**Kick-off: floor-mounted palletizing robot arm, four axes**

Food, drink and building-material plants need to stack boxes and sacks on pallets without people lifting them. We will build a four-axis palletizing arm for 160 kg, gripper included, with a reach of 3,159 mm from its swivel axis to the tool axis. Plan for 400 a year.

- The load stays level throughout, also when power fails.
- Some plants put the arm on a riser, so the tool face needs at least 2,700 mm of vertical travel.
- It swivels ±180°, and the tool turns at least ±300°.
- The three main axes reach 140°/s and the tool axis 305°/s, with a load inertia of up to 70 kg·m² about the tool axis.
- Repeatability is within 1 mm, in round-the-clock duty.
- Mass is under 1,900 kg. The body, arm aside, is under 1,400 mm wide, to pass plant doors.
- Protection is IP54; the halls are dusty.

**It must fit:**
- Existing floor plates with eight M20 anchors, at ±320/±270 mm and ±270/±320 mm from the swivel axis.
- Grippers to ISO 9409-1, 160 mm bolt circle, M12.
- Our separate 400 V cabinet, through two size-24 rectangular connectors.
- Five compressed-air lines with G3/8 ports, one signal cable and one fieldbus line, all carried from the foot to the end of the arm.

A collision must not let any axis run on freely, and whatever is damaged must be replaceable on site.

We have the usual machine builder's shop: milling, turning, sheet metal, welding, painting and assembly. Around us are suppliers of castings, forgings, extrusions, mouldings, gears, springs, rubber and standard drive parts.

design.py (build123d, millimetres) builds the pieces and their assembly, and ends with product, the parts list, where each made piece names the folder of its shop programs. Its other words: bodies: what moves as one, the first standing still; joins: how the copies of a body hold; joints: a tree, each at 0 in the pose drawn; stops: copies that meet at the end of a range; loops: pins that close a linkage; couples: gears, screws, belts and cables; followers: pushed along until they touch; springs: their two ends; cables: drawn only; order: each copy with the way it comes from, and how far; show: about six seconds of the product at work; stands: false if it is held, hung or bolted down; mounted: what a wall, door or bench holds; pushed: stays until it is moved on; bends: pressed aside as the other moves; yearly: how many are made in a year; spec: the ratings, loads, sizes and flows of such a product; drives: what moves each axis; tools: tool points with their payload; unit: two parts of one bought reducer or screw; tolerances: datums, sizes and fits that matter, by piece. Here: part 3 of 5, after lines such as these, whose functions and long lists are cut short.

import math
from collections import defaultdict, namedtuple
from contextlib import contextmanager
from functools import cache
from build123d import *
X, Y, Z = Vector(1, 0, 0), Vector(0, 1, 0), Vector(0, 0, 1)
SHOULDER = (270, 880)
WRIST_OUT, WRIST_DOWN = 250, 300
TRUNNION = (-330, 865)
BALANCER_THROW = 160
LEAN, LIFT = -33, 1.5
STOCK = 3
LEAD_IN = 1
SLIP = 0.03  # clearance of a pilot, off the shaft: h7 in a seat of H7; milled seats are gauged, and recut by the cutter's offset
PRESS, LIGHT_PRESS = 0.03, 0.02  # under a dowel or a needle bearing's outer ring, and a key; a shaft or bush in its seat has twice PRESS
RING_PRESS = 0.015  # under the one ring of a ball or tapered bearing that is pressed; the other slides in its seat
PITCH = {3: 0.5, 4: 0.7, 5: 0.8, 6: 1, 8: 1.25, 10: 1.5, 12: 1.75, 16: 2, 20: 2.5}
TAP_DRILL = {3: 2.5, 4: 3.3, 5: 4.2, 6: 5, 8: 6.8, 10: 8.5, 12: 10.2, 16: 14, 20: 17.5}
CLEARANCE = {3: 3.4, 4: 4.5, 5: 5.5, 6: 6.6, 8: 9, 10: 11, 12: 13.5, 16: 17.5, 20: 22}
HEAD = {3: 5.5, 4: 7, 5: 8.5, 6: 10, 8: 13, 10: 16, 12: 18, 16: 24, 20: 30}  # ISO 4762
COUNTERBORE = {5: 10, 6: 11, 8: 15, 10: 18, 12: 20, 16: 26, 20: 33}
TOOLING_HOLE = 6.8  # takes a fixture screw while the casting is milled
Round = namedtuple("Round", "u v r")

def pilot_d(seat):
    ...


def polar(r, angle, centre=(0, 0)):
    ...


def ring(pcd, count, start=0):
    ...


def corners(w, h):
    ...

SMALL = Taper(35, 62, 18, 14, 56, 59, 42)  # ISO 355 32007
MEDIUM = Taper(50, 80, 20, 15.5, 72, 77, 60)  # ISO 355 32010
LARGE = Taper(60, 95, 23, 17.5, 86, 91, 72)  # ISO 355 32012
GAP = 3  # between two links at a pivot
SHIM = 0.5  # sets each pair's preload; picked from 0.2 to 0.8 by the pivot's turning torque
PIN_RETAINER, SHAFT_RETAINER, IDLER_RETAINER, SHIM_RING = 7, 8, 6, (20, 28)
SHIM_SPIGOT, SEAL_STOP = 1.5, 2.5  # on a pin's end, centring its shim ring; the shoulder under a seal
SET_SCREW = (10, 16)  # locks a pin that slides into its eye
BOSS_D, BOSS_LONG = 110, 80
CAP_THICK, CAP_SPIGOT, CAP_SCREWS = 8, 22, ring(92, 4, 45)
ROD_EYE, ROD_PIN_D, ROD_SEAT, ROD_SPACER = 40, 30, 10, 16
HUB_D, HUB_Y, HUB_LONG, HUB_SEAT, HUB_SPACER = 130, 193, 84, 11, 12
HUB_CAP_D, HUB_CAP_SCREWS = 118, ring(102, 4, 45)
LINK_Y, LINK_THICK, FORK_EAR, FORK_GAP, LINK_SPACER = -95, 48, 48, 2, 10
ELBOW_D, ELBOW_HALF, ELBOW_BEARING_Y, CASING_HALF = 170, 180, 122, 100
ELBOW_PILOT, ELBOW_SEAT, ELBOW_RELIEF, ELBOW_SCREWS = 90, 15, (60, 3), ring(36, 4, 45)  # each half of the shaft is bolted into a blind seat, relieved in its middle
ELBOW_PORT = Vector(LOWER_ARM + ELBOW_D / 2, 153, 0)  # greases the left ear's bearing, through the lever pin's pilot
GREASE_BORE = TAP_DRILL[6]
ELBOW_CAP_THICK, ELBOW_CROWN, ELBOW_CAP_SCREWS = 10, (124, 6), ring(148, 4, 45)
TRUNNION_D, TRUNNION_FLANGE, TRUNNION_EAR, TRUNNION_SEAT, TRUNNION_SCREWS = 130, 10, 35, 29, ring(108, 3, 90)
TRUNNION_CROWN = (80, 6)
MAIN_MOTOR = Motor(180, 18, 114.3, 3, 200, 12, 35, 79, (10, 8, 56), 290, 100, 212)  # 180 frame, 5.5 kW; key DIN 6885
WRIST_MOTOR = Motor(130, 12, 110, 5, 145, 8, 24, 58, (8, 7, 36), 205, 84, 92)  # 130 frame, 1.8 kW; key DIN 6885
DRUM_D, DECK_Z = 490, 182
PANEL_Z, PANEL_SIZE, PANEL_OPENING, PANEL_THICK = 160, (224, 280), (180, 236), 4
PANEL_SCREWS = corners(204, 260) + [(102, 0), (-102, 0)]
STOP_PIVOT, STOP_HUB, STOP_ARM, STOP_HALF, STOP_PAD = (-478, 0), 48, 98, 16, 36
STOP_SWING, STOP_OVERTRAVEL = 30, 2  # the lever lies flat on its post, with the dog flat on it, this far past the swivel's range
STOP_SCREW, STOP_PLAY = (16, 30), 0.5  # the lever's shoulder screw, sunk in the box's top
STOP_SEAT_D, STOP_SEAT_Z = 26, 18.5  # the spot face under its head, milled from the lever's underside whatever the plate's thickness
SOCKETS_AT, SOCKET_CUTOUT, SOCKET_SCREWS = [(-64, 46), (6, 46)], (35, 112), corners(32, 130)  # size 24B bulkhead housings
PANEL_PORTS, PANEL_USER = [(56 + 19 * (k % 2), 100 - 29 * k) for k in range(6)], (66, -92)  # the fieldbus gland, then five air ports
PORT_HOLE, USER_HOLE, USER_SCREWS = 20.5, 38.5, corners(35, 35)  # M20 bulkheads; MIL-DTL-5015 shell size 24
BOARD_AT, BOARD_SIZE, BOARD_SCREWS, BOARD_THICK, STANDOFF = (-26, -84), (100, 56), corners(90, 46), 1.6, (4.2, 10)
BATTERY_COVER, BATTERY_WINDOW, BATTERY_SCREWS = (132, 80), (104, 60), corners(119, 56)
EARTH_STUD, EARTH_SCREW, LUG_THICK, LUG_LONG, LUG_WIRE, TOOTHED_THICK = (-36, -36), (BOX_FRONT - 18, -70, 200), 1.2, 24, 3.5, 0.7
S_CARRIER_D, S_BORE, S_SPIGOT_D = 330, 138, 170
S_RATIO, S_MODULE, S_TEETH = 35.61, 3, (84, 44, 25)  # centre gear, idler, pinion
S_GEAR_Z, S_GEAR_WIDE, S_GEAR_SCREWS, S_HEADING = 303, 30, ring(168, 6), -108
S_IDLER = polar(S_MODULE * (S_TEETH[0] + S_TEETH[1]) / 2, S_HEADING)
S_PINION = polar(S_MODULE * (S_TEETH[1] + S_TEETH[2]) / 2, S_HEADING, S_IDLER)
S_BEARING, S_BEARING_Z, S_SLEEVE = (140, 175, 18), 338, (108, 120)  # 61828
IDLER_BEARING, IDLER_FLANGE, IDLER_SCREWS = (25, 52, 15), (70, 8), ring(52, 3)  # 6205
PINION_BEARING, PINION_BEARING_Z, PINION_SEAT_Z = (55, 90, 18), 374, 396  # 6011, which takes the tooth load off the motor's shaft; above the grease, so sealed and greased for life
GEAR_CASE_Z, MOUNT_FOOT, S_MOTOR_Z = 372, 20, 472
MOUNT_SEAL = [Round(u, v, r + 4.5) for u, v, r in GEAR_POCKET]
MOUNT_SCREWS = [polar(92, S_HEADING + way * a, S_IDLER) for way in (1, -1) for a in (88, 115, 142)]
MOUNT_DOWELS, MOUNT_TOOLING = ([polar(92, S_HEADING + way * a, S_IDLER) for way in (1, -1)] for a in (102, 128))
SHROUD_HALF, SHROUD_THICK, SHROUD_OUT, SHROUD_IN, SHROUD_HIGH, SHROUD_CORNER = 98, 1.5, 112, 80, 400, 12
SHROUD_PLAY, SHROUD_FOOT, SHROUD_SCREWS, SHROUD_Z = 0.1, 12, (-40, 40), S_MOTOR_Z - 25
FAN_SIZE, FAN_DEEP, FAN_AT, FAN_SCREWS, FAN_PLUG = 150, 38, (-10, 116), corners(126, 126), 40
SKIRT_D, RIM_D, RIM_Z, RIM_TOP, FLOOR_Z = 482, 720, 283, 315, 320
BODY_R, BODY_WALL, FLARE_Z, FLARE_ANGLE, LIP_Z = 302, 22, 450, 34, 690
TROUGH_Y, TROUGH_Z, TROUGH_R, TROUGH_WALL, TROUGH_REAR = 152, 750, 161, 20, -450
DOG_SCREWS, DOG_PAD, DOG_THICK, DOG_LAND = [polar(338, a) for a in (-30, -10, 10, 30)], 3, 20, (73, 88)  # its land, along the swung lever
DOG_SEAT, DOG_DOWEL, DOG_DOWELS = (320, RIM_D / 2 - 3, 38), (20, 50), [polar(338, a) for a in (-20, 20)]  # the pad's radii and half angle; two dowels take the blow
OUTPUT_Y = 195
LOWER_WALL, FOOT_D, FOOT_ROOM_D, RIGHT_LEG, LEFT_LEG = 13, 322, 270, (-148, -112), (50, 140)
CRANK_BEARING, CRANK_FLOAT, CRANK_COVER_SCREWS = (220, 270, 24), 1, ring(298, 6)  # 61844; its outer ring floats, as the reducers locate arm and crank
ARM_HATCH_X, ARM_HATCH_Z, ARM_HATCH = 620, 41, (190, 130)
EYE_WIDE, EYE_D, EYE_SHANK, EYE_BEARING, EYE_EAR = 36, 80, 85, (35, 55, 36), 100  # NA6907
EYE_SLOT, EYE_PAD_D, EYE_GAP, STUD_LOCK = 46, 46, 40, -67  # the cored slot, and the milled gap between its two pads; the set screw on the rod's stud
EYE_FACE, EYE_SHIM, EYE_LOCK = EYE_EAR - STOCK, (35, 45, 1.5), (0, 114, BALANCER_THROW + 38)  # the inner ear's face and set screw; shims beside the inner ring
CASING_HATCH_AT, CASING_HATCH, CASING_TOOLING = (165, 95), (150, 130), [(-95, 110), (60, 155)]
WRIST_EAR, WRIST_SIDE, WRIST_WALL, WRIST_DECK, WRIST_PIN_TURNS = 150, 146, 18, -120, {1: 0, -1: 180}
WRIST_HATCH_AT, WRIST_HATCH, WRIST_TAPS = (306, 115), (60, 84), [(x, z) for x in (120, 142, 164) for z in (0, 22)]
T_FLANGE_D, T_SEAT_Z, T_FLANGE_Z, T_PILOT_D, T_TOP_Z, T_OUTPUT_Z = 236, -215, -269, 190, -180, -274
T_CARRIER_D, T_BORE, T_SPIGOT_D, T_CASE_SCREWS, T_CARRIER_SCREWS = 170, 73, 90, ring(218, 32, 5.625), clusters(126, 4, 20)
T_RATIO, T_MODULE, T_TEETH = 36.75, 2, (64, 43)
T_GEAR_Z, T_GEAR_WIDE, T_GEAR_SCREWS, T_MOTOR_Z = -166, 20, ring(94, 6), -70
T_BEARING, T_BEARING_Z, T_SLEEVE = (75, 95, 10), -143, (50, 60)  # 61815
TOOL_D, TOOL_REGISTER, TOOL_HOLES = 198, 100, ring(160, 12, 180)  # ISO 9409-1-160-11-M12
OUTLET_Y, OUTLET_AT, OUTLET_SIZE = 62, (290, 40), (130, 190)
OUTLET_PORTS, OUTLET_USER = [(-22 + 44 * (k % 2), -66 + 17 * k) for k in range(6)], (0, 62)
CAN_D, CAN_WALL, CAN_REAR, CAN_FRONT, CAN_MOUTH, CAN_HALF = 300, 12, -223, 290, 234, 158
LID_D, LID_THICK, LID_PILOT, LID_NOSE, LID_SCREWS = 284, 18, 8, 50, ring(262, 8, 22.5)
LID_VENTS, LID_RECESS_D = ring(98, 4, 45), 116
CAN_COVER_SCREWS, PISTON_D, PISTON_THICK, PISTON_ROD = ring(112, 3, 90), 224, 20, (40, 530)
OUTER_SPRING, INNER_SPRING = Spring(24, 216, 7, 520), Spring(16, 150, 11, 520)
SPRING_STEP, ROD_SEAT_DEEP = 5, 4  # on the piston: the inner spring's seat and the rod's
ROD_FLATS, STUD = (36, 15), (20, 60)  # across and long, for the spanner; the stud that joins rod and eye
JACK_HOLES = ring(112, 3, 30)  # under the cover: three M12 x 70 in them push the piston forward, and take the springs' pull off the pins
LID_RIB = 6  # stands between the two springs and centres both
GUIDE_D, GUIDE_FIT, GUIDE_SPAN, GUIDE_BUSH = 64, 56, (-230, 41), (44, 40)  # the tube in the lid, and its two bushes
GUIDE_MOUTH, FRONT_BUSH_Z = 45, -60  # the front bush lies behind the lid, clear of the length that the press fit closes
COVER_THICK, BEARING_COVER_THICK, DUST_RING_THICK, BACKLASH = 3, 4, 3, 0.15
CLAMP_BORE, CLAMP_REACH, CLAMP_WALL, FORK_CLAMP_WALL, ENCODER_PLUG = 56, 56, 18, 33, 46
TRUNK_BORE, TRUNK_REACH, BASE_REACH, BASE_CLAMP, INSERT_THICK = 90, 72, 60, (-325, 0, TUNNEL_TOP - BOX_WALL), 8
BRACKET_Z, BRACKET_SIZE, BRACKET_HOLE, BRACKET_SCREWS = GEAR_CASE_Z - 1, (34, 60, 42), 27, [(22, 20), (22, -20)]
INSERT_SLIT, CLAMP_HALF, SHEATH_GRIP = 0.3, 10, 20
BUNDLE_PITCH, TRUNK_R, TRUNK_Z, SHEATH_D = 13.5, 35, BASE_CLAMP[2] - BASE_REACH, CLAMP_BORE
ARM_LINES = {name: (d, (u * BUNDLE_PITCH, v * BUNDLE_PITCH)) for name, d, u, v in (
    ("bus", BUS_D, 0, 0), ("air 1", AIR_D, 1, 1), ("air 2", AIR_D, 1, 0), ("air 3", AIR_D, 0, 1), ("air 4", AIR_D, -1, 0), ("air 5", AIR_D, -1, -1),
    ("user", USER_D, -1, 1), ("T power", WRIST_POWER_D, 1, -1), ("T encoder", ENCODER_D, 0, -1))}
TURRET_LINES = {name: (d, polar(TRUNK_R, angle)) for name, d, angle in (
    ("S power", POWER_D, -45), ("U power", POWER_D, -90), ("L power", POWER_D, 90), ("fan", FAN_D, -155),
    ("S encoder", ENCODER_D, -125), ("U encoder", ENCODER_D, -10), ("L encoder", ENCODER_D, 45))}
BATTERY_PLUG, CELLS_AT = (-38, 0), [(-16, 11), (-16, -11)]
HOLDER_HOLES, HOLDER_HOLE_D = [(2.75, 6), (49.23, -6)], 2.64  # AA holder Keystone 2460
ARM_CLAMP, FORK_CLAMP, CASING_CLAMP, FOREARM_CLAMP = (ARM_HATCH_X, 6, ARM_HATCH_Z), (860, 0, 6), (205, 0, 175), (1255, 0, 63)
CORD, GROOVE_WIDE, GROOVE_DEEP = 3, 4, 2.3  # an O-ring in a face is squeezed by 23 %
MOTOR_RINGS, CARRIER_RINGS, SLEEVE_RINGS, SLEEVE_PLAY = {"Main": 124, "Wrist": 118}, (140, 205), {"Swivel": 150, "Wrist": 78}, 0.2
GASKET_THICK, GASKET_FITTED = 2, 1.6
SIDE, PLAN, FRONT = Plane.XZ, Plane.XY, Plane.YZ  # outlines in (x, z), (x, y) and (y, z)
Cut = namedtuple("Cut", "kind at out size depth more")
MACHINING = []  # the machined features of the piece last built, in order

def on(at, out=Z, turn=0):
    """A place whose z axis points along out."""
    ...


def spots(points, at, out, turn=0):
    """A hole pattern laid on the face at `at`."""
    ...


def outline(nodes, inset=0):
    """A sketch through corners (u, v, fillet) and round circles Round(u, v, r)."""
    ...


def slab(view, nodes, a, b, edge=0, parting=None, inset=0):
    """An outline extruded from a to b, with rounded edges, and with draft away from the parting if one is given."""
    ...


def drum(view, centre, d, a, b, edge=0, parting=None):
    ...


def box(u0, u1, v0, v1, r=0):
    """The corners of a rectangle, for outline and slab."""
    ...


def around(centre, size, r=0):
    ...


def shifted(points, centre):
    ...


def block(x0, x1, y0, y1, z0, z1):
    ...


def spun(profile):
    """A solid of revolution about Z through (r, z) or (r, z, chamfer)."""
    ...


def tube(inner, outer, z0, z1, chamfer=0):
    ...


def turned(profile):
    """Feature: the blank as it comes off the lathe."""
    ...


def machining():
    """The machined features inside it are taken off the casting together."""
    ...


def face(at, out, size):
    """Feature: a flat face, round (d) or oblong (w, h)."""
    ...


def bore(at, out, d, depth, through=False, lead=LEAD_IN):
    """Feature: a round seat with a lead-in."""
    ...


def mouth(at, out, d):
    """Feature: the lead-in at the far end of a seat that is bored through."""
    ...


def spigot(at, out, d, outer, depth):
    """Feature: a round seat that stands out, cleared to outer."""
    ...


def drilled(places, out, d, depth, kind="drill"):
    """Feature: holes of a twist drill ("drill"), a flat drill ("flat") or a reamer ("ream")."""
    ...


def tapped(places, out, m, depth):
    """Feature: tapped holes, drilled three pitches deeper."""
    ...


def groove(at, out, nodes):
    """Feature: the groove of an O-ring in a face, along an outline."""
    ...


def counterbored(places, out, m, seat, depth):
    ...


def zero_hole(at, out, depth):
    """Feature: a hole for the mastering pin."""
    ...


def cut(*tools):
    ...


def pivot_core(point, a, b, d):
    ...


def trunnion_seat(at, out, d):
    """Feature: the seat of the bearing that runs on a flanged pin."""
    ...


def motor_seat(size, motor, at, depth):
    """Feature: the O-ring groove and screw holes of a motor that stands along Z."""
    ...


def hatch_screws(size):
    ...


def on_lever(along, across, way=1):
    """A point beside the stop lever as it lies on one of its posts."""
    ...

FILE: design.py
@cache
def motor_mount_casting():
    (x, y), foot, half = S_PINION, GEAR_CASE_Z + MOUNT_FOOT, MAIN_MOTOR.square / 2
    with BuildPart() as mount:
        add(slab(PLAN, [Round(*S_IDLER, 104), Round(*S_PINION, 60)], GEAR_CASE_Z - STOCK, foot, 2))
        add(slab(PLAN, [Round(*p, IDLER_FLANGE[0] / 2 + 3) for p in (S_IDLER, S_PINION)], foot - 5, foot + 4, 2))
        cut(drum(PLAN, (0, 0), 212, 300, 400))
        add(Pos(x, y) * spun([(0, foot - 5), (59, foot - 5), (59, foot + 12), (82, S_MOTOR_Z - 24), (0, S_MOTOR_Z - 24)]))
        add(slab(PLAN, box(x - SHROUD_HALF - STOCK, x + SHROUD_HALF + STOCK, y - half, y + half, 14), S_MOTOR_Z - 28, S_MOTOR_Z + STOCK, 2))
        seat, pilot = PINION_BEARING[1] / 2, MAIN_MOTOR.pilot / 2 - STOCK + 1
        cut(Pos(x, y) * spun([(0, 350), (seat - STOCK, 350), (seat - STOCK, PINION_SEAT_Z), (seat + 3, PINION_SEAT_Z), (seat + 3, foot + 15), (pilot, S_MOTOR_Z - 25), (pilot, 500), (0, 500)]))
    return mount.part

def shroud_screws(way):
    return [Vector(S_PINION[0] + way * SHROUD_HALF, S_PINION[1] + v, SHROUD_Z + SHROUD_FOOT) for v in SHROUD_SCREWS]


def make_motor_mount():
    top, foot = Vector(*S_PINION, S_MOTOR_Z), GEAR_CASE_Z + MOUNT_FOOT
    with BuildPart() as mount, machining():
        add(motor_mount_casting())
        face((*polar(225, S_HEADING), GEAR_CASE_Z), -Z, (240, 300))
        groove(Z * GEAR_CASE_Z, -Z, [Round(u, -v, r) for u, v, r in MOUNT_SEAL])
        drilled([(*S_IDLER, GEAR_CASE_Z)], -Z, IDLER_BEARING[0], 12, "ream")
        tapped([(*p, GEAR_CASE_Z) for p in shifted(IDLER_SCREWS, S_IDLER)], -Z, 8, 14)
        drilled([(*p, GEAR_CASE_Z) for p in MOUNT_DOWELS], -Z, 8, 14, "ream")
        face(top, Z, (2 * SHROUD_HALF + 12, MAIN_MOTOR.square + 6))
        bore(top, Z, MAIN_MOTOR.pilot, 8)
        bore((*S_PINION, PINION_SEAT_Z), Z, PINION_BEARING[1], PINION_SEAT_Z - GEAR_CASE_Z, through=True)
        motor_seat("Main", MAIN_MOTOR, top, 32)
        counterbored([(*p, foot) for p in MOUNT_SCREWS], Z, 10, 1, MOUNT_FOOT + 1)
        drilled([(*p, foot) for p in MOUNT_TOOLING], Z, TOOLING_HOLE, MOUNT_FOOT + STOCK + 1)
        for way in (1, -1):
            face(top + Vector(way * SHROUD_HALF, 0, -13), X * way, (MAIN_MOTOR.square + 6, 36))
            tapped(shroud_screws(way), X * way, 6, 12)
    return mount.part


@cache
def balancer_skin():
    r, along = CAN_D / 2, on((0, 0, 0), X)
    with BuildPart() as can:
        add(along * spun([(0, CAN_REAR + 1), (60, CAN_REAR + 1), (r, CAN_REAR + 8), (r, CAN_FRONT + STOCK), (0, CAN_FRONT + STOCK)]))
        fillet(can.edges().filter_by(GeomType.CIRCLE).filter_by_position(Axis.X, CAN_REAR + 7, CAN_REAR + 9), 26)
        add(drum(FRONT, (0, 0), 136, CAN_REAR - 2, CAN_REAR + 10))
        add(drum(SIDE, (0, 0), 108, -CAN_HALF - STOCK, CAN_HALF + STOCK, 0, 0))
    return can.part


@cache
def balancer_cores():
    r, mouth = CAN_D / 2 - CAN_WALL, CAN_MOUTH / 2 - STOCK
    with BuildPart() as room:
        add(on((0, 0, 0), X) * spun([(0, CAN_REAR - 40), (42, CAN_REAR - 40), (42, CAN_REAR + 20), (r, CAN_REAR + 20, 14), (r, CAN_FRONT - 50),
                                     (mouth, CAN_FRONT - 32), (mouth, CAN_FRONT + 60), (0, CAN_FRONT + 60)]))
        cut(*(drum(SIDE, (0, 0), 104, way * 117, way * 150, 4) for way in (1, -1)))
    return [room.part] + [drum(SIDE, (0, 0), MEDIUM.lip, way * (CAN_HALF - TRUNNION_SEAT - 3), way * (CAN_HALF + 30)) for way in (1, -1)]


def make_balancer_case():
    front, rear = X * CAN_FRONT, X * (CAN_REAR - 2)
    with BuildPart() as can, machining():
        add(balancer_skin())
        cut(*balancer_cores())
        face(front, X, CAN_D + 6)
        bore(front, X, CAN_MOUTH, LID_PILOT + 2)
        tapped(spots(LID_SCREWS, front, X), X, 10, 21)
        tapped(spots(CAN_COVER_SCREWS, rear, -X), -X, 6, 25)
        tapped(spots(JACK_HOLES, rear, -X), -X, 12, 26)
        for way in (1, -1):
            trunnion_seat(Y * way * CAN_HALF, Y * way, 114)
    return can.part


def lid_rib():
    """Its inner and outer diameter."""
    return INNER_SPRING.outer + 2, OUTER_SPRING.outer - 2 * OUTER_SPRING.wire - 2


@cache
def balancer_lid_casting():
    r, pilot, hole, seat = LID_D / 2, CAN_MOUTH / 2 + STOCK, GUIDE_FIT / 2 - STOCK, -LID_PILOT - STOCK
    inner, outer = lid_rib()[0] / 2 - STOCK, lid_rib()[1] / 2 + STOCK
    return spun([(hole, -STOCK), (LID_RECESS_D / 2 - 2, -STOCK), (LID_RECESS_D / 2, seat), (inner - 0.2, seat), (inner, -LID_PILOT - LID_RIB), (outer, -LID_PILOT - LID_RIB), (outer + 0.2, seat),
                 (pilot, seat), (pilot + 0.3, -STOCK), (r, -STOCK), (r - 0.5, LID_THICK + 1, 2), (42, LID_THICK + 1), (39, LID_NOSE + STOCK), (hole, LID_NOSE + STOCK)])


def make_balancer_lid():
    with BuildPart() as lid, machining():
        add(balancer_lid_casting())
        face((0, 0, 0), -Z, GUIDE_D + 6)
        bore(Z * (-LID_PILOT - LID_RIB), -Z, lid_rib()[0], LID_RIB, lead=0)
        spigot(Z * (-LID_PILOT - LID_RIB), -Z, lid_rib()[1], CAN_MOUTH + 12, LID_RIB)
        spigot(Z * -LID_PILOT, -Z, pilot_d(CAN_MOUTH), LID_D + 6, LID_PILOT)
        bore((0, 0, 0), -Z, GUIDE_FIT, LID_NOSE, through=True)
        face(Z * LID_NOSE, Z, 84)
        mouth(Z * LID_NOSE, Z, GUIDE_FIT)
        counterbored([(*p, LID_THICK + 1) for p in LID_SCREWS], Z, 10, 1, LID_THICK + 2)
        drilled([(*p, LID_THICK + 1) for p in LID_VENTS], Z, TOOLING_HOLE, LID_THICK + STOCK + 2)
    return lid.part


@cache
def rod_eye_casting():
    with BuildPart() as eye:
        add(slab(SIDE, [Round(0, 0, EYE_D / 2), (-50, 22, 30), (-EYE_SHANK - STOCK, 22, 4), (-EYE_SHANK - STOCK, -22, 4), (-50, -22, 30)], -EYE_WIDE / 2 - STOCK, EYE_WIDE / 2 + STOCK, 0, 0))
        cut(pivot_core((0, 0), -20, 20, EYE_BEARING[1]))
    return eye.part


def make_rod_eye():
    with BuildPart() as eye:
        add(rod_eye_casting())
        for way in (1, -1):
            face((-24, way * EYE_WIDE / 2, 0), Y * way, (136, EYE_D + 6))
        bore(Y * EYE_WIDE / 2, Y, EYE_BEARING[1] - PRESS, EYE_WIDE, through=True)
        face(X * -EYE_SHANK, -X, (EYE_WIDE + 10, 50))
        tapped([X * -EYE_SHANK], -X, STUD[0], 36)
        tapped([(STUD_LOCK, 0, 22)], Z, SET_SCREW[0], 16)
    return eye.part


# ================================================================ turned pieces
def screw_hole(m, z, way, depth):
    tapped([Z * z], Z * way, m, depth)


def cap(d, thick, screws, m, seat, inner, long, crown=None, cage=None):
    """A round cap, z = 0 on its shim, whose spigot holds a bearing's outer ring; crown: (d, height) of a raised middle; cage: its bore round the bearing's cage."""
    r, s, long, high = d / 2, (seat - 2 * SLIP) / 2, long + SHIM, thick + (crown[1] if crown else 0)
    top = [(r, thick, 1.5)] + ([(crown[0] / 2, thick), (crown[0] / 2, thick + crown[1], 2)] if crown else [])
    nose = [(inner / 2, 6 - long), (cage / 2, 6 - long), (cage / 2, -long), (s, -long, 0.3)] if cage else [(inner / 2, -long), (s, -long, 0.5)]
    with BuildPart() as part:
        turned([(0, high), (0, 0), (inner / 2, 0), *nose, (s, 0), (r, 0), *top])
        drilled([(*p, thick) for p in screws], Z, CLEARANCE[m], thick + 1)
        screw_hole(6, high, 1, high + 2)  # the grease port
    return part.part


def make_pivot_cap():
    return cap(BOSS_D, CAP_THICK, CAP_SCREWS, 6, SMALL.outer, SMALL.lip, CAP_SPIGOT)


def make_rod_cap():
    return cap(BOSS_D, CAP_THICK, CAP_SCREWS, 6, SMALL.outer, SMALL.lip, CAP_SPIGOT, cage=SMALL.cage)


def make_lever_cap():
    return cap(HUB_CAP_D, CAP_THICK, HUB_CAP_SCREWS, 6, MEDIUM.outer, MEDIUM.lip, HUB_LONG - HUB_SEAT - MEDIUM.width - HUB_SPACER - MEDIUM.cup, cage=MEDIUM.cage)


def make_elbow_cap():
    return cap(ELBOW_D, ELBOW_CAP_THICK, ELBOW_CAP_SCREWS, 8, LARGE.outer, LARGE.lip, ELBOW_HALF - ELBOW_BEARING_Y - LARGE.width, crown=ELBOW_CROWN)


def flanged_pin(crown):
    """z = 0 on the shim that lies on the ear; its bore leads grease to the room behind the bearing."""
    r, collar = TRUNNION_D / 2, (MEDIUM.collar - SLIP) / 2
    shoulder = MEDIUM.width - SHIM - TRUNNION_EAR - GAP - TRUNNION_SEAT
    tip = shoulder - MEDIUM.width + 1
    high, crown_r = TRUNNION_FLANGE + crown, TRUNNION_CROWN[0] / 2
    top = [(crown_r, TRUNNION_FLANGE), (crown_r, high, 2), (0, high)] if crown else [(0, high)]
    with BuildPart() as pin:
        turned([(0, tip), (MEDIUM.bore / 2, tip, LEAD_IN), (MEDIUM.bore / 2, shoulder), (collar, shoulder, LEAD_IN), (collar, 0), (r, 0), (r, TRUNNION_FLANGE, 1.5), *top])
        drilled([(*p, TRUNNION_FLANGE) for p in TRUNNION_SCREWS], Z, CLEARANCE[8], TRUNNION_FLANGE + 1)
        drilled([Z * tip], -Z, 8, high - tip - 14)
        screw_hole(6, high, 1, 12)
    return pin.part


def make_trunnion_pin():
    return flanged_pin(TRUNNION_CROWN[1])


def make_wrist_pin():
    return flanged_pin(0)


def shim_spigot(tip):
    """The end of a pin's profile: the spigot that centres its shim ring."""
    r = SHIM_RING[0] / 2 - 0.05
    return [(r, tip), (r, tip + SHIM_SPIGOT, 0.3), (0, tip + SHIM_SPIGOT)]


def make_rod_pin():
    """z = 0 at the open face of its boss."""
    foot, tip = 0.5 - GAP - ROD_EYE, ROD_SEAT + 2 * SMALL.width + ROD_SPACER - SHIM
    with BuildPart() as pin:
        turned([(0, foot), ((ROD_PIN_D - SLIP / 2) / 2, foot, LEAD_IN), ((ROD_PIN_D - SLIP / 2) / 2, -GAP), (SMALL.collar / 2, -GAP, 0.5), (SMALL.collar / 2, ROD_SEAT, 0.5),
                (SMALL.bore / 2, ROD_SEAT), (SMALL.bore / 2, tip, LEAD_IN), *shim_spigot(tip)])
        screw_hole(10, foot, -1, 24)
        screw_hole(10, tip + SHIM_SPIGOT, 1, 25)
    return pin.part


def plain(profile):
    with BuildPart() as part:
        turned(profile)
    return part.part


def retainer(m, d, thick, recess=True):
    """Its recess passes over the spigot of a shim ring."""
    hole, r = CLEARANCE[m] / 2, SHIM_RING[0] / 2 + 0.25
    under = [(hole, SHIM_SPIGOT), (r, SHIM_SPIGOT), (r, 0)] if recess else [(hole, 0)]
    return plain([*under, (d / 2, 0, 0.5), (d / 2, thick, 0.5), (hole, thick)])


def make_pin_retainer():
    return retainer(10, SMALL.collar + 2, PIN_RETAINER)


def make_shaft_retainer():
    return retainer(12, MEDIUM.collar, SHAFT_RETAINER)


def make_cup_spacer():
    return plain(tube(SMALL.lip, SMALL.outer - 0.1, 0, ROD_SPACER, 0.3))


def make_lever_spacer():
    return plain(tube(MEDIUM.lip, MEDIUM.outer - 0.1, 0, HUB_SPACER, 0.3))


def make_link_spacer():
    return plain(tube(SMALL.bore + 0.1, SMALL.collar, 0, LINK_SPACER, 0.5))


def make_link_pin():
    """Slides through the link and the far bearing until its collar lands on the link; the link's pull never turns round it."""
    face_z, r = LINK_THICK / 2, (SMALL.bore - SLIP / 2) / 2
    half = face_z + LINK_SPACER + SMALL.width
    return plain([(0, -half), (r, -half, LEAD_IN), (r, face_z), (SMALL.collar / 2, face_z, 0.5), (SMALL.collar / 2, face_z + LINK_SPACER, LEAD_IN),
                  (r, face_z + LINK_SPACER), (r, half, LEAD_IN), (0, half)])


def make_elbow_shaft():
    """One of two stubs, which leave the axis free for the harness. It passes the ear's bore, and the thread in its end takes a drawbar or puller; z = 0 on the casing's face."""
    r, pilot, shoulder = (LARGE.bore + RING_PRESS) / 2, pilot_d(ELBOW_PILOT) / 2, ELBOW_BEARING_Y - CASING_HALF
    end = shoulder + LARGE.width
    with BuildPart() as stub:
        turned([(0, -ELBOW_SEAT), (pilot, -ELBOW_SEAT, LEAD_IN), (pilot, 0, 0.5), (LARGE.collar / 2, 0), (LARGE.collar / 2, shoulder, LEAD_IN), (r, shoulder), (r, end, LEAD_IN), (0, end)])
        drilled([(*p, end) for p in ELBOW_SCREWS], Z, CLEARANCE[12], end + ELBOW_SEAT + 1)
        screw_hole(12, end, 1, 24)
    return stub.part


def make_lever_pin():
    """Closes the elbow's left ear, holds that bearing's outer ring, and carries the lever; z = 0 on its shim."""
    foot, shoulder = ELBOW_BEARING_Y + LARGE.width - ELBOW_HALF - SHIM, HUB_Y + HUB_SEAT - ELBOW_HALF - SHIM
    tip, pilot, r = shoulder + 2 * MEDIUM.width + HUB_SPACER - SHIM, (LARGE.outer - SLIP) / 2, ELBOW_D / 2
    with BuildPart() as pin:
        turned([(0, foot + 15), (LARGE.lip / 2, foot + 15), (LARGE.lip / 2, foot), (pilot, foot, LEAD_IN), (pilot, 0), (r, 0), (r, ELBOW_CAP_THICK, 1.5), (MEDIUM.collar / 2, ELBOW_CAP_THICK),
                (MEDIUM.collar / 2, shoulder, LEAD_IN), (MEDIUM.bore / 2, shoulder), (MEDIUM.bore / 2, tip, LEAD_IN), *shim_spigot(tip)])
        drilled([(*p, ELBOW_CAP_THICK) for p in ELBOW_CAP_SCREWS], Z, CLEARANCE[8], ELBOW_CAP_THICK + 1)
        screw_hole(12, tip + SHIM_SPIGOT, 1, 29)
        for u, v in ring(2, len(ELBOW_CAP_SCREWS)):  # one of them meets the ear's grease port, however the flange is turned
            drilled([(u * pilot, v * pilot, ELBOW_PORT.Y - ELBOW_HALF - SHIM)], (u, v, 0), GREASE_BORE, pilot - LARGE.lip / 2 + 1)
    return pin.part


def make_balancer_pin():
    """Slides in from inside the arm's foot; its thread takes the grease nipple or a puller, and its bores lead to the bearing's inner ring."""
    r, long, middle = (EYE_BEARING[0] - SLIP / 2) / 2, OUTPUT_Y - 5 - EYE_FACE, TROUGH_Y - EYE_FACE
    with BuildPart() as pin:
        turned([(0, -long), (r, -long, LEAD_IN), (r, 0), (r + 5, 0), (r + 5, 4, 1), (0, 4)])
        drilled([Z * 4], Z, TAP_DRILL[8], middle + 7)
        screw_hole(8, 4, 1, 14)
        drilled([(r, 0, -middle)], X, 4, r - 1)
    return pin.part


def make_idler_pin():
    """z = 0 at the motor mount's underside."""
    r, shoulder = IDLER_BEARING[0] / 2, S_GEAR_Z + 2 * IDLER_BEARING[2] - GEAR_CASE_Z
    tip, flange, thick, pilot = S_GEAR_Z - GEAR_CASE_Z + 0.5, IDLER_FLANGE[0] / 2, IDLER_FLANGE[1], (IDLER_BEARING[0] - SLIP / 2) / 2
    with BuildPart() as pin:
        turned([(0, tip), (r, tip, LEAD_IN), (r, shoulder), (16, shoulder, 0.5), (16, -thick), (flange, -thick, 0.5), (flange, 0, 0.5), (pilot, 0), (pilot, 10, LEAD_IN), (0, 10)])
        drilled([(*p, 0) for p in IDLER_SCREWS], Z, CLEARANCE[8], thick + 1)
        screw_hole(8, tip, -1, 19)
    return pin.part


def make_idler_retainer():
    return retainer(8, 32, IDLER_RETAINER, recess=False)


def sleeve(size, flange_d, thick, long):
    """Keeps the reducer's grease from the cables; an O-ring in the carrier seals its flange and presses it down."""
    inner, outer, flange, thick = size[0] / 2, size[1] / 2, (pilot_d(flange_d) - SLIP) / 2, thick - SLEEVE_PLAY
    return plain([(inner, 0, 2), (flange, 0, 0.5), (flange, thick, 0.5), (outer, thick), (outer, long, 1.5), (inner, long, 2)])


def make_swivel_sleeve():
    return sleeve(S_SLEEVE, S_SPIGOT_D, 6, GEAR_CASE_Z + 8 - DECK_Z + 12)


def make_wrist_sleeve():
    return sleeve(T_SLEEVE, T_SPIGOT_D, 5, WRIST_DECK + 6 - T_OUTPUT_Z + 10)


def make_tool_flange():
    """z = 0 on the tool face."""
    r, thick = TOOL_D / 2, WRIST_DOWN + T_OUTPUT_Z
    with BuildPart() as flange:
        turned([(TOOL_REGISTER / 2, 0, LEAD_IN), (r, 0, 2), (r, thick, 2), (T_SPIGOT_D / 2, thick, LEAD_IN), (T_SPIGOT_D / 2, thick - 10), (T_SLEEVE[0] / 2, thick - 10),
                (T_SLEEVE[0] / 2, 10, 2), (TOOL_REGISTER / 2, 10)])
        counterbored([(*p, 0) for p in T_CARRIER_SCREWS], -Z, 8, 10, thick + 1)
        tapped([(*p, 0) for p in TOOL_HOLES[1:]], -Z, 12, thick + 4)
        drilled([(*TOOL_HOLES[0], 0)], -Z, 12, 14, "ream")
        zero_hole((-r, 0, thick / 2), -X, 9)
    return flange.part


def make_piston():
    """z = 0 under the springs; its steps centre them."""
    r, outer, inner = PISTON_D / 2, OUTER_SPRING.outer / 2 - OUTER_SPRING.wire - 1, INNER_SPRING.outer / 2 - INNER_SPRING.wire - 1
    rod_r = PISTON_ROD[0] / 2 + 0.05
    return plain([(11, -PISTON_THICK), (r, -PISTON_THICK, 2), (r, 0, 2), (outer, 0), (outer, SPRING_STEP, 1),
                  (inner, SPRING_STEP), (inner, 12, 1), (rod_r, 12, LEAD_IN), (rod_r, ROD_SEAT_DEEP), (11, ROD_SEAT_DEEP)])


def make_guide_tube():
    """z = 0 on its shoulder, against the lid; it reaches back inside the springs, so that its two bushes hold the piston on the axis."""
    (rear, front), (seat, long), r = GUIDE_SPAN, GUIDE_BUSH, PISTON_ROD[0] / 2 + 1
    fit_r = GUIDE_FIT / 2 + PRESS
    return plain([(seat / 2, rear, 0.5), (GUIDE_D / 2, rear, 1), (GUIDE_D / 2, 0, 0.5), (fit_r, 0), (fit_r, front, LEAD_IN), (GUIDE_MOUTH / 2, front, 0.5),
                  (GUIDE_MOUTH / 2, FRONT_BUSH_Z + long + 2), (seat / 2, FRONT_BUSH_Z + long), (seat / 2, FRONT_BUSH_Z), (r, FRONT_BUSH_Z), (r, rear + long), (seat / 2, rear + long)])


def make_piston_rod():
    with BuildPart() as bar:
        with BuildSketch():
            Circle(PISTON_ROD[0] / 2)
        extrude(amount=PISTON_ROD[1])
        screw_hole(20, 0, -1, 42)
        screw_hole(STUD[0], PISTON_ROD[1], 1, 36)
        for way in (1, -1):
            face((way * ROD_FLATS[0] / 2, 0, PISTON_ROD[1]), X * way, (PISTON_ROD[0], 2 * ROD_FLATS[1]))
    return bar.part


# ================================================================ gears
def teeth(module, count, z0, z1):
    """Feature: involute teeth of 20 degrees, one of them on +X."""
    pitch, angle = module * count / 2, math.radians(20)
    base, root, tip = pitch * math.cos(angle), pitch - 1.25 * module, pitch + module + 0.2
    involute = lambda a: math.tan(a) - a
    half_gap = lambda r: math.degrees((math.pi * module / 2 + BACKLASH) / (2 * pitch) - involute(angle) + involute(math.acos(min(base / r, 1))))
    start = max(base, root)
    with BuildSketch() as gaps:
        with BuildLine():
            for way in (1, -1):
                Spline(*(polar(r, way * half_gap(r)) for r in (start + (tip - start) * k / 4 for k in range(5))))
                if start > root:
                    Line(polar(root, way * half_gap(root)), polar(start, way * half_gap(start)))
            for r in (root, tip):
                ThreePointArc(polar(r, half_gap(r)), (r, 0), polar(r, -half_gap(r)))
        make_face()
    gap = Pos(0, 0, z0) * Solid.extrude(gaps.face(), Z * (z1 - z0))
    cut(*(Rot(0, 0, 360 * (k + 0.5) / count) * gap for k in range(count)))
    MACHINING.append(Cut("hob", Z * z0, Z, module, z1 - z0, {"teeth": count}))


def jacking_holes(screws):
    return ring(2 * screws[0][0], 2, 90)


def centre_gear(module, count, wide, hole, pilot, bearing, rise, screws, m):
    """Bolted on a hollow reducer's input; its hub runs in a ball bearing."""
    r, hub = module * (count + 2) / 2, (bearing[0] + RING_PRESS) / 2
    with BuildPart() as gear:
        turned([(pilot / 2, 0, 0.5), (r, 0), (r, wide), (hub + 3, wide, 1), (hub + 3, rise), (hub, rise),
                (hub, rise + bearing[2], 0.5), (hole / 2, rise + bearing[2], 0.5), (hole / 2, 5), (pilot / 2, 5)])
        counterbored([(*p, wide) for p in screws], Z, m, m + 1, wide + 1)
        drilled([(*p, wide) for p in jacking_holes(screws)], Z, TOOLING_HOLE, wide + 1)
        teeth(module, count, 0, wide)
    return gear.part


def make_swivel_gear():
    return centre_gear(S_MODULE, S_TEETH[0], S_GEAR_WIDE, S_SLEEVE[1] + 6, S_BORE, S_BEARING, S_BEARING_Z - S_GEAR_Z, S_GEAR_SCREWS, 8)


def make_wrist_gear():
    return centre_gear(T_MODULE, T_TEETH[0], T_GEAR_WIDE, T_SLEEVE[1] + 3, T_BORE, T_BEARING, T_BEARING_Z - T_GEAR_Z, T_GEAR_SCREWS, 5)


def make_idler():
    r, seat = S_MODULE * (S_TEETH[1] + 2) / 2, (IDLER_BEARING[1] - LIGHT_PRESS) / 2
    with BuildPart() as gear:
        turned([(seat, 0, 0.5), (r, 0), (r, S_GEAR_WIDE), (seat + 10, S_GEAR_WIDE, 1.5), (seat + 10, S_GEAR_WIDE + 4, 1), (seat - 3, S_GEAR_WIDE + 4), (seat - 3, S_GEAR_WIDE), (seat, S_GEAR_WIDE)])
        teeth(S_MODULE, S_TEETH[1], 0, S_GEAR_WIDE)
    return gear.part


def keyway(motor, top):
    """Feature: the hub's keyway to DIN 6885, which ends short of the bore's floor."""
    wide, reach, end = motor.key[0], motor.shaft / 2 + 3.3, 3.5 - motor.shaft_long
    cut(block(0, reach, -wide / 2, wide / 2, end, top))
    MACHINING.append(Cut("keyway", Z * end, Z, wide, top - end, {"to": reach}))


def pinion(motor, module, count, foot, wide, hub_d, neck=()):
    """z = 0 on the motor's face; keyed to its shaft and drawn onto the shaft's end by a screw; neck: its profile between teeth and hub."""
    r, top, end, m = module * (count + 2) / 2, -motor.pilot_long - 9, -motor.shaft_long, motor.screw
    with BuildPart() as gear:
        turned([(CLEARANCE[m] / 2, foot), (r, foot), (r, foot + wide), *(neck or [(hub_d / 2, foot + wide)]), (hub_d / 2, top, 1),
                (motor.shaft / 2, top, LEAD_IN), (motor.shaft / 2, end), (CLEARANCE[m] / 2, end)])
        drilled([Z * foot], -Z, COUNTERBORE[m], end - 1.5 * m - foot, "flat")
        keyway(motor, top)
        teeth(module, count, foot, foot + wide)
    return gear.part


def make_swivel_pinion():
    """Its neck runs in a ball bearing in the motor mount's foot."""
    foot, wide, hub_d = S_GEAR_Z - 1 - S_MOTOR_Z, S_GEAR_WIDE + 2, 53
    r, seat = (PINION_BEARING[0] + RING_PRESS) / 2, PINION_BEARING_Z - S_MOTOR_Z
    neck = [(31, foot + wide), (31, seat, 0.5), (r, seat), (r, seat + PINION_BEARING[2]), (hub_d / 2, seat + PINION_BEARING[2] + 2)]
    return pinion(MAIN_MOTOR, S_MODULE, S_TEETH[2], foot, wide, hub_d, neck)


def make_wrist_pinion():
    return pinion(WRIST_MOTOR, T_MODULE, T_TEETH[1], T_GEAR_Z - 1 - T_MOTOR_Z, T_GEAR_WIDE + 2, 44)


# ================================================================ sheet and plate
def sheet(nodes, thick, holes=(), windows=()):
    """A flat blank with holes [(places, d)] and windows [nodes]."""
    with BuildPart() as part:
        with BuildSketch():
            add(outline(nodes))
            for places, d in holes:
                with Locations(*places):
                    Circle(d / 2, mode=Mode.SUBTRACT)
            for window in windows:
                add(outline(window), mode=Mode.SUBTRACT)
        extrude(amount=thick)
    return part.part


def cover(size, r, *holes):
    return sheet(around((0, 0), size, r), COVER_THICK, [(hatch_screws(size), CLEARANCE[6]), *holes])


def make_arm_cover():
    return cover(ARM_HATCH, 16, ([(0, ARM_CLAMP[1])], CLEARANCE[8]))


def make_casing_cover():
    return cover(CASING_HATCH, 18)


def make_wrist_cover():
    return cover(WRIST_HATCH, 8)


def make_balancer_cover():
    return sheet([Round(0, 0, 67)], COVER_THICK, [(CAN_COVER_SCREWS, CLEARANCE[6])])


def make_bearing_cover():
    return sheet([Round(0, 0, FOOT_D / 2 - 4)], BEARING_COVER_THICK, [(CRANK_COVER_SCREWS, CLEARANCE[6]), ([(0, 0)], CRANK_BEARING[1] - 12)])


def shim(d, seat, screws, m):
    return sheet([Round(0, 0, d / 2 - 0.5)], SHIM, [(screws, CLEARANCE[m]), ([(0, 0)], seat + 0.5)])


def make_pivot_shim():
    return shim(BOSS_D, SMALL.outer, CAP_SCREWS, 6)


def make_lever_shim():
    return shim(HUB_CAP_D, MEDIUM.outer, HUB_CAP_SCREWS, 6)


def make_elbow_shim():
    return shim(ELBOW_D, LARGE.outer, ELBOW_CAP_SCREWS, 8)


def make_trunnion_shim():
    return shim(TRUNNION_D, MEDIUM.collar, TRUNNION_SCREWS, 8)


def make_panel_gasket():
    return sheet(around((0, 0), PANEL_SIZE, 8), GASKET_THICK, [(PANEL_SCREWS, CLEARANCE[6])], [around((0, 0), PANEL_OPENING, 14)])


def make_battery_gasket():
    return sheet(around((0, 0), BATTERY_COVER, 6), GASKET_THICK, [(BATTERY_SCREWS, CLEARANCE[4])], [around((0, 0), BATTERY_WINDOW, 4)])


def make_battery_cover():
    """Carries the battery board, which comes out with it."""
    with BuildPart() as lid:
        add(sheet(around((0, 0), BATTERY_COVER, 6), COVER_THICK, [(BATTERY_SCREWS, CLEARANCE[4])]))
        drilled([(*p, COVER_THICK) for p in BOARD_SCREWS], Z, STANDOFF[0], COVER_THICK + 1)
    return lid.part


def make_trunk_bracket():
    """Holds the harness above the swivel sleeve; x = 0 on its upright leg, which faces the axis."""
    t, (long, wide, high) = COVER_THICK, BRACKET_SIZE
    with BuildPart() as bracket:
        add(slab(SIDE, [(long, 0), (long, t), (t, t, t), (t, high), (0, high), (0, 0, 2 * t)], -wide / 2, wide / 2))
        cut(drum(FRONT, (0, BRACKET_HOLE), CLEARANCE[8], -1, t + 1), *(drum(PLAN, p, CLEARANCE[6], -1, t + 1) for p in BRACKET_SCREWS))
    return bracket.part


def make_dust_ring():
    """Lies on the base's deck, round the swivel reducer's output seal."""
    return sheet([Round(0, 0, DRUM_D / 2 - 3)], DUST_RING_THICK, [([(0, 0)], S_CARRIER_D + 1)])


def make_connector_panel():
    holes = [(PANEL_SCREWS, CLEARANCE[6]), (PANEL_PORTS, PORT_HOLE), ([PANEL_USER], USER_HOLE)]
    windows = [around(BOARD_AT, BATTERY_WINDOW, 4), *(around(p, SOCKET_CUTOUT, 2) for p in SOCKETS_AT)]
    patterns = [(USER_SCREWS, PANEL_USER), (BATTERY_SCREWS, BOARD_AT), *((SOCKET_SCREWS, at) for at in SOCKETS_AT)]
    with BuildPart() as panel:
        add(sheet(around((0, 0), PANEL_SIZE, 8), PANEL_THICK, holes, windows))
        tapped([(*p, PANEL_THICK) for pattern in patterns for p in shifted(*pattern)], Z, 4, PANEL_THICK + 2)
        drilled([(*EARTH_STUD, PANEL_THICK)], Z, 6, PANEL_THICK + 1)
    return panel.part


def make_outlet_panel():
    holes = [(hatch_screws(OUTLET_SIZE), CLEARANCE[6]), (OUTLET_PORTS, PORT_HOLE), ([OUTLET_USER], USER_HOLE)]
    with BuildPart() as panel:
        add(sheet(around((0, 0), OUTLET_SIZE, 10), PANEL_THICK, holes))
        tapped([(*p, PANEL_THICK) for p in shifted(USER_SCREWS, OUTLET_USER)], Z, 4, PANEL_THICK + 2)
    return panel.part

def insert(bore_d, lines):
    """Two of them fill a harness clamp, which squeezes them by 1 onto each line. Every hole is slit to the rim, so finished leads are laid in from the side."""
    r, half = (bore_d + 1) / 2, INSERT_SLIT / 2
    with BuildPart() as ply:
        add(sheet([Round(0, 0, r)], INSERT_THICK, [([at], d) for d, at in lines.values()]))
        slit = block(0, 2 * r, -half, half, 0, INSERT_THICK)
        cut(*(Pos(way * BUNDLE_PITCH, row * BUNDLE_PITCH) * Rot(0, 0, 90 + 90 * way) * slit for row, way in ((1, 1), (0, 1), (-1, -1))))
        cut(*(Pos(u, v) * Rot(0, 0, math.degrees(math.atan2(v, u))) * slit for name, (_, (u, v)) in lines.items() if name not in ARM_LINES))
    return ply.part


def make_harness_insert():
    return insert(CLAMP_BORE, ARM_LINES)


def make_trunk_insert():
    return insert(TRUNK_BORE, ARM_LINES | TURRET_LINES)


def make_swivel_dog():
    """Its tooth has square flanks, which turn the lever from either side, and two lands that lie flat on the lever at the stop."""
    inner, outer = BODY_R + 15, RIM_D / 2
    tip, heel = (Vector(on_lever(along, -STOP_HALF, -1)).rotate(Axis.Z, 180 - STOP_OVERTRAVEL) for along in DOG_LAND)
    flank = [(inner + 10, heel.Y), (heel.X, heel.Y, 2), (tip.X, tip.Y, 2)]
    with BuildPart() as dog:
        with BuildSketch():
            Circle(outer)
            Circle(inner, mode=Mode.SUBTRACT)
            Polygon((0, 0), polar(600, -36), polar(600, 36), align=None, mode=Mode.INTERSECT)
            add(outline(flank + [(u, -v, *corner) for u, v, *corner in flank[::-1]]))
            fillet([v for v in vertices() if abs(abs(v.Y) - heel.Y) < 0.01 and abs(math.hypot(v.X, v.Y) - outer) < 0.01], 10)
        extrude(amount=DOG_THICK)
        tapped([(*p, DOG_THICK) for p in DOG_SCREWS], Z, 12, DOG_THICK + 4)
        drilled([(*p, DOG_THICK) for p in DOG_DOWELS], Z, DOG_DOWEL[0] - PRESS, DOG_THICK + 1, "ream")
    return dog.part


def make_stop_lever():
    """Swings aside so that the dog can pass the rear by a little, from either side, and is then caught between dog and post.
    It is the soft part, and is renewed after a crash: at full speed, load and reach the dog sinks 15 into it, with 350 kN; its dowels bear 440 and its screws 250 more."""
    with BuildPart() as lever:
        with BuildSketch():
            Circle(STOP_HUB / 2)
            SlotCenterPoint((STOP_ARM / 2, 0), (STOP_ARM, 0), 2 * STOP_HALF)
            fillet([v for v in vertices() if 0 < v.X < STOP_HUB / 2], 10)
        extrude(amount=DOG_THICK)
        drilled([Z * DOG_THICK], Z, STOP_SEAT_D, DOG_THICK - STOP_SEAT_Z, "flat")
        drilled([Z * STOP_SEAT_Z], Z, STOP_SCREW[0], STOP_SEAT_Z + 1, "ream")
    return lever.part


def shroud_holes():
    """The fan's opening and screws, and the window for the motor's plugs, on the outer wall: (x, z)."""
    return [([FAN_AT], FAN_SIZE - 12), (shifted(FAN_SCREWS, FAN_AT), CLEARANCE[5])], box(-36, 36, 202, 325, 12)


def make_motor_shroud():
    """z = 0 at its lower edge, on the motor's axis."""
    t, half = SHROUD_THICK, SHROUD_HALF + SHROUD_PLAY
    holes, window = shroud_holes()
    with BuildPart() as shroud:
        with BuildSketch():
            add(outline([(-half - t, SHROUD_IN), (-half - t, -SHROUD_OUT - t, SHROUD_CORNER + t), (half + t, -SHROUD_OUT - t, SHROUD_CORNER + t), (half + t, SHROUD_IN)]))
            add(outline([(-half, SHROUD_IN + 1), (-half, -SHROUD_OUT, SHROUD_CORNER), (half, -SHROUD_OUT, SHROUD_CORNER), (half, SHROUD_IN + 1)]), mode=Mode.SUBTRACT)
        extrude(amount=SHROUD_HIGH)
        cut(*(drum(SIDE, p, d, -SHROUD_OUT - 5, -SHROUD_OUT + 5) for places, d in holes for p in places), slab(SIDE, window, -SHROUD_OUT - 5, -SHROUD_OUT + 5))
        cut(*(drum(FRONT, (v, SHROUD_FOOT), CLEARANCE[6], -half - 5, half + 5) for v in SHROUD_SCREWS))
    return shroud.part


def make_battery_board():
    return sheet(around((0, 0), BOARD_SIZE, 3), BOARD_THICK, [(BOARD_SCREWS, 3.2), *((shifted(HOLDER_HOLES, at), HOLDER_HOLE_D) for at in CELLS_AT)])


# ================================================================ springs
def piston_place():
    return math.dist(TRUNNION, polar(BALANCER_THROW, 180 - LEAN, SHOULDER)) - EYE_SHANK - PISTON_ROD[1] - ROD_SEAT_DEEP


def spring_length(seat):
    return CAN_FRONT - LID_PILOT - piston_place() - seat


def make_outer_spring():
    return spun(tube(OUTER_SPRING.outer - 2 * OUTER_SPRING.wire, OUTER_SPRING.outer, 0, spring_length(0)))


def make_inner_spring():
    return spun(tube(INNER_SPRING.outer - 2 * INNER_SPRING.wire, INNER_SPRING.outer, 0, spring_length(SPRING_STEP)))


# ================================================================ bought parts
def pin_hole(d, z0, z1, at=(0, 0)):
    return Solid.make_cylinder(d / 2, abs(z1 - z0), Plane((*at, min(z0, z1))))


def thread(male, d, a, b, pitch=None):
    return {"male": male, "d": d, "pitch": pitch or PITCH[d], "from": list(a), "to": list(b)}


def make_screw(m, long, head=None, high=None, shoulder=()):
    """ISO 4762, or with another head a plug or a shoulder screw."""
    r, high, lift = (head or HEAD[m]) / 2, high or m, shoulder[1] if shoulder else 0
    neck = [(m / 2, 0), (shoulder[0] / 2, 0), (shoulder[0] / 2, lift)] if shoulder else [(m / 2, 0)]
    with BuildPart() as screw:
        add(spun([(0, -long), (m / 2, -long, min(0.12 * m, 0.6)), *neck, (r, lift), (r, lift + high, r / 10), (0, lift + high)]))
        with BuildSketch(PLAN.offset(lift + high)):
            RegularPolygon(0.42 * m, 6, major_radius=False)
        extrude(amount=-0.55 * high, mode=Mode.SUBTRACT)
    return screw.part


def make_set_screw(m, long):
    """ISO 4026; z = 0 on its top."""
    return spun([(0, -long), (m / 2, -long, 0.1 * m), (m / 2, 0), (0, 0)]) - hexagon(m / 2, -0.4 * long, 0)


def make_washer(inner, outer, thick):
    return spun(tube(inner, outer, 0, thick))


def make_grease_nipple():
    with BuildPart() as nipple:
        add(spun([(0, -6), (4, -6, 0.6), (4, 1), (2.5, 1), (2.5, 6), (3.25, 7), (3.25, 8), (1.5, 10), (0, 10)]))
        add(hexagon(9, 0, 3))
    return nipple.part


def make_earth_lug():
    """Its barrel lies along +x."""
    with BuildPart() as lug:
        add(sheet([Round(0, 0, 6), Round(LUG_LONG - 10, 0, 3)], LUG_THICK, [([(0, 0)], 6.4)]))
        add(drum(FRONT, (0, LUG_WIRE), 2 * LUG_WIRE - 0.4, LUG_LONG - 11, LUG_LONG))
    return lug.part


def make_dowel(d, long):
    return spun([(0, 0), (d / 2, 0, d / 10), (d / 2, long, d / 10), (0, long)])


def make_diamond_pin(d, long, shank):
    """Its head bears on two lands, at +y and -y, and leaves the distance to the round dowel free by 0.07 each way."""
    r, land = pilot_d(d) / 2, d / 5
    with BuildPart() as pin:
        add(spun([(0, 0), (d / 2, 0, d / 10), (d / 2, shank), (r, shank), (r, long, d / 10), (0, long)]))
        with BuildSketch(PLAN.offset(shank)):
            Circle(d)
            corner = land / 2 + r * math.tan(math.radians(30))
            Polygon((corner, 0), (0, corner * math.sqrt(3)), (-corner, 0), (0, -corner * math.sqrt(3)), align=None, mode=Mode.SUBTRACT)
        extrude(amount=long - shank, mode=Mode.SUBTRACT)
    return pin.part


def make_seal(inner, outer, wide):
    """DIN 3760 A, its lip toward +z."""
    r, R = inner / 2, outer / 2
    return spun([(r + 1, 0), (R, 0, 0.5), (R, wide), (R - 1.5, wide), (R - 1.5, 2), (r + 2.5, 2), (r + 2.5, wide - 1), (r, wide - 1), (r, wide - 3), (r + 1, wide - 4)])


def make_o_ring(inner, cord):
    return Solid.make_torus((inner + cord) / 2, cord / 2)


def make_mount_ring():
    """An O-ring as it lies in the motor mount's oblong groove."""
    line = outline(MOUNT_SEAL).outer_wire()
    with BuildPart() as seal:
        with BuildSketch(Plane(line @ 0, z_dir=line % 0)):
            Circle(CORD / 2)
        sweep(path=line)
    return seal.part


def make_cone(b):
    """A tapered bearing's inner ring with its rollers and cage, z = 0 on its back face."""
    big, small, cage, cup = b.lip / 2 - 0.3, b.lip / 2 - 0.3 - b.cup / 5, b.cage / 2 - 0.5, b.width - b.cup
    return spun([(b.bore / 2, 0, 0.5), (b.collar / 2 + 2, 0), (b.collar / 2 + 2, 2), (cage, 2), (cage, cup - 0.5), (big, cup - 0.5), (big, cup),
                 (small, b.width - 0.5), (b.bore / 2 + 3, b.width - 0.5), (b.bore / 2, b.width - 0.5)])


def make_cup(b):
    big, small = b.lip / 2 - 0.25, b.lip / 2 - 0.25 - b.cup / 5
    return spun([(big, b.width - b.cup), (b.outer / 2, b.width - b.cup, 0.3), (b.outer / 2, b.width, 0.5), (small, b.width), (small, b.width - 0.5)])


def make_inner_ring(size):
    """A ball or needle bearing's inner ring with its rolling elements."""
    r, R, wide = size[0] / 2, size[1] / 2, size[2]
    rib, race = r + 0.28 * (R - r), r + 0.72 * (R - r) - 0.03
    return spun([(r, 0, 0.3), (rib, 0), (rib, 0.15 * wide), (race, 0.3 * wide), (race, 0.7 * wide), (rib, 0.85 * wide), (rib, wide), (r, wide, 0.3)])


def make_outer_ring(size):
    r, R, wide = size[0] / 2, size[1] / 2, size[2]
    rib, race = r + 0.6 * (R - r), r + 0.72 * (R - r)
    return spun([(rib, 0), (R, 0, 0.3), (R, wide, 0.3), (rib, wide), (rib, 0.75 * wide), (race, 0.7 * wide), (race, 0.3 * wide), (rib, 0.25 * wide)])


def motor_sizes(motor):
    """Where its frame ends, where its brake housing ends, and its sockets' threads."""
    return round(0.62 * motor.long), round(0.84 * motor.long), 44 if motor.square > 150 else 32, 28


def power_socket(motor):
    return Vector(0, motor.square / 2 + 14, motor.socket)


def encoder_socket(motor):
    return Vector(0, motor.cap / 2 + 8, (motor_sizes(motor)[1] + motor.long) / 2 + 2)


def make_motor_frame(motor):
    """z = 0 on its flange; the shaft points to -z."""
    half, (frame, brake, socket, _) = motor.square / 2, motor_sizes(motor)
    room, at = half - 12, power_socket(motor)
    with BuildPart() as body:
        add(slab(PLAN, around((0, 0), (motor.square, motor.square), half / 6), 0, motor.flange))
        with BuildSketch(PLAN.offset(motor.flange)):
            Rectangle(motor.square - 2, motor.square - 2)
            with Locations(*corners(motor.square, motor.square)):
                RectangleRounded(0.84 * half, 0.84 * half, 0.24 * half, mode=Mode.SUBTRACT)
            for turn in (0, 90, 180, 270):
                with Locations(Rot(0, 0, turn)), Locations((half, -0.36 * half), (half, 0.36 * half)):
                    Rectangle(8, 6, mode=Mode.SUBTRACT)
        extrude(amount=frame - motor.flange)
        add(spun([(0, frame), (half - 3, frame), (half - 3, brake, 8), (0, brake)]))
        with BuildSketch(PLAN.offset(brake - 22)):
            with PolarLocations(half - 3, 36, 5):
                Rectangle(12, 4)
        extrude(amount=22, mode=Mode.SUBTRACT)
        add(slab(SIDE, around((0, at.Z), (socket + 16, socket + 12), 5), room, at.Y))
        add(on(at, Y) * pin_hole(socket, 0, 14))
        add(pin_hole(pilot_d(motor.pilot), -motor.pilot_long, 0))
        cut(pin_hole(2 * room - 8, 26, brake - 10), pin_hole(motor.shaft + 5.1, -10, brake + 1))
        cut(*(pin_hole(CLEARANCE[motor.screw], -1, motor.flange, p) for p in ring(motor.pcd, 4, 45)))
    return body.part


def make_motor_stator(motor):
    outer, frame = motor.square - 32, motor_sizes(motor)[0]
    return spun([(0.31 * outer, 46), (0.34 * outer, 46), (0.34 * outer, 30, 4), (outer / 2 - 6, 30, 4), (outer / 2 - 6, 46), (outer / 2, 46), (outer / 2, frame - 20), (outer / 2 - 6, frame - 20),
                 (outer / 2 - 6, frame - 4, 4), (0.34 * outer, frame - 4, 4), (0.34 * outer, frame - 20), (0.31 * outer, frame - 20)])


def make_motor_brake(motor):
    frame, brake = motor_sizes(motor)[:2]
    return spun(tube(motor.shaft + 5.2, motor.square - 44, frame + 6, brake - 10, 2))


def make_motor_encoder(motor):
    brake, at = motor_sizes(motor)[1], encoder_socket(motor)
    with BuildPart() as encoder:
        add(spun([(0, brake), (motor.cap / 2, brake), (motor.cap / 2, motor.long, 7), (0, motor.long)]))
        add(slab(SIDE, around((0, at.Z), (36, 29), 3), 0, at.Y))
        add(on(at, Y) * pin_hole(motor_sizes(motor)[3], 0, 10))
        cut(pin_hole(motor.shaft + 5.1, brake, brake + 16))
    return encoder.part


def key_place(motor):
    return Vector(motor.shaft / 2 + 3 - motor.key[1], 0, 4 - motor.shaft_long + motor.key[2] / 2)


def make_key(motor, under=0):
    """With under, its seat in the shaft."""
    wide, high, long = motor.key[0] - under, *motor.key[1:]
    with BuildPart() as key:
        with BuildSketch(FRONT):
            SlotOverall(long, wide - 0.02, rotation=90)
        extrude(amount=high)
    return key.part


def make_motor_rotor(motor):
    (frame, brake, _, _), r, core = motor_sizes(motor), motor.shaft / 2 - 0.005, 0.31 * (motor.square - 32) - 0.8
    with BuildPart() as rotor:
        add(spun([(0, -motor.shaft_long), (r, -motor.shaft_long, LEAD_IN), (r, -motor.pilot_long), (r + 2.5, -motor.pilot_long), (r + 2.5, 46), (core, 46), (core, frame - 20),
                  (r + 2.5, frame - 20), (r + 2.5, brake + 14), (0, brake + 14)]))
        cut(Pos(key_place(motor)) * make_key(motor, LIGHT_PRESS), pin_hole(motor.screw, -motor.shaft_long, 2.5 * motor.screw - motor.shaft_long))
    return rotor.part


def plug_sizes(socket):
    """Where an elbow plug's outlet lies: above its socket, and to the side."""
    return 1.5 * socket, 1.1 * socket


def make_power_plug(socket):
    up, out = plug_sizes(socket)
    with BuildPart() as plug:
        add(spun([(socket / 2, 1), (socket / 2 + 5, 1, 1), (socket / 2 + 5, 22, 1), (socket / 2 - 1, 22), (socket / 2 - 1, up), (0, up), (0, 14), (socket / 2, 14)]))
        with Locations(Z * up):
            Sphere(socket / 2 - 0.5)
        add(on(Z * up, X) * spun([(0, 0), (socket / 2 - 2, 0), (socket / 2 - 2, out - 16), (socket / 2 + 1, out - 16, 1), (socket / 2 + 1, out, 4), (0, out)]))
    return plug.part


def make_encoder_plug():
    return spun([(14, 1), (18, 1, 1), (18, 18, 1), (13, 18), (13, 34), (8, ENCODER_PLUG), (0, ENCODER_PLUG), (0, 10), (14, 10)])


def o_ring_groove(d, z, cord):
    root, half = (d - math.floor(2 * 0.84 * cord)) / 2, 0.6 * cord
    return spun(tube(2 * root, d + 2, z - half, z + half))


def face_groove(inner, z, deep):
    """In a bought face at z that looks down."""
    return spun(tube(inner + CORD - GROOVE_WIDE, inner + CORD + GROOVE_WIDE, z, z + deep))


def grease_inlet(at, out, long):
    """A reducer's passage from its grease nipple to its inside."""
    return on(at, out) * spun([(0, -long), (2.5, -long), (2.5, -8), (4, -8), (4, 1), (0, 1)])
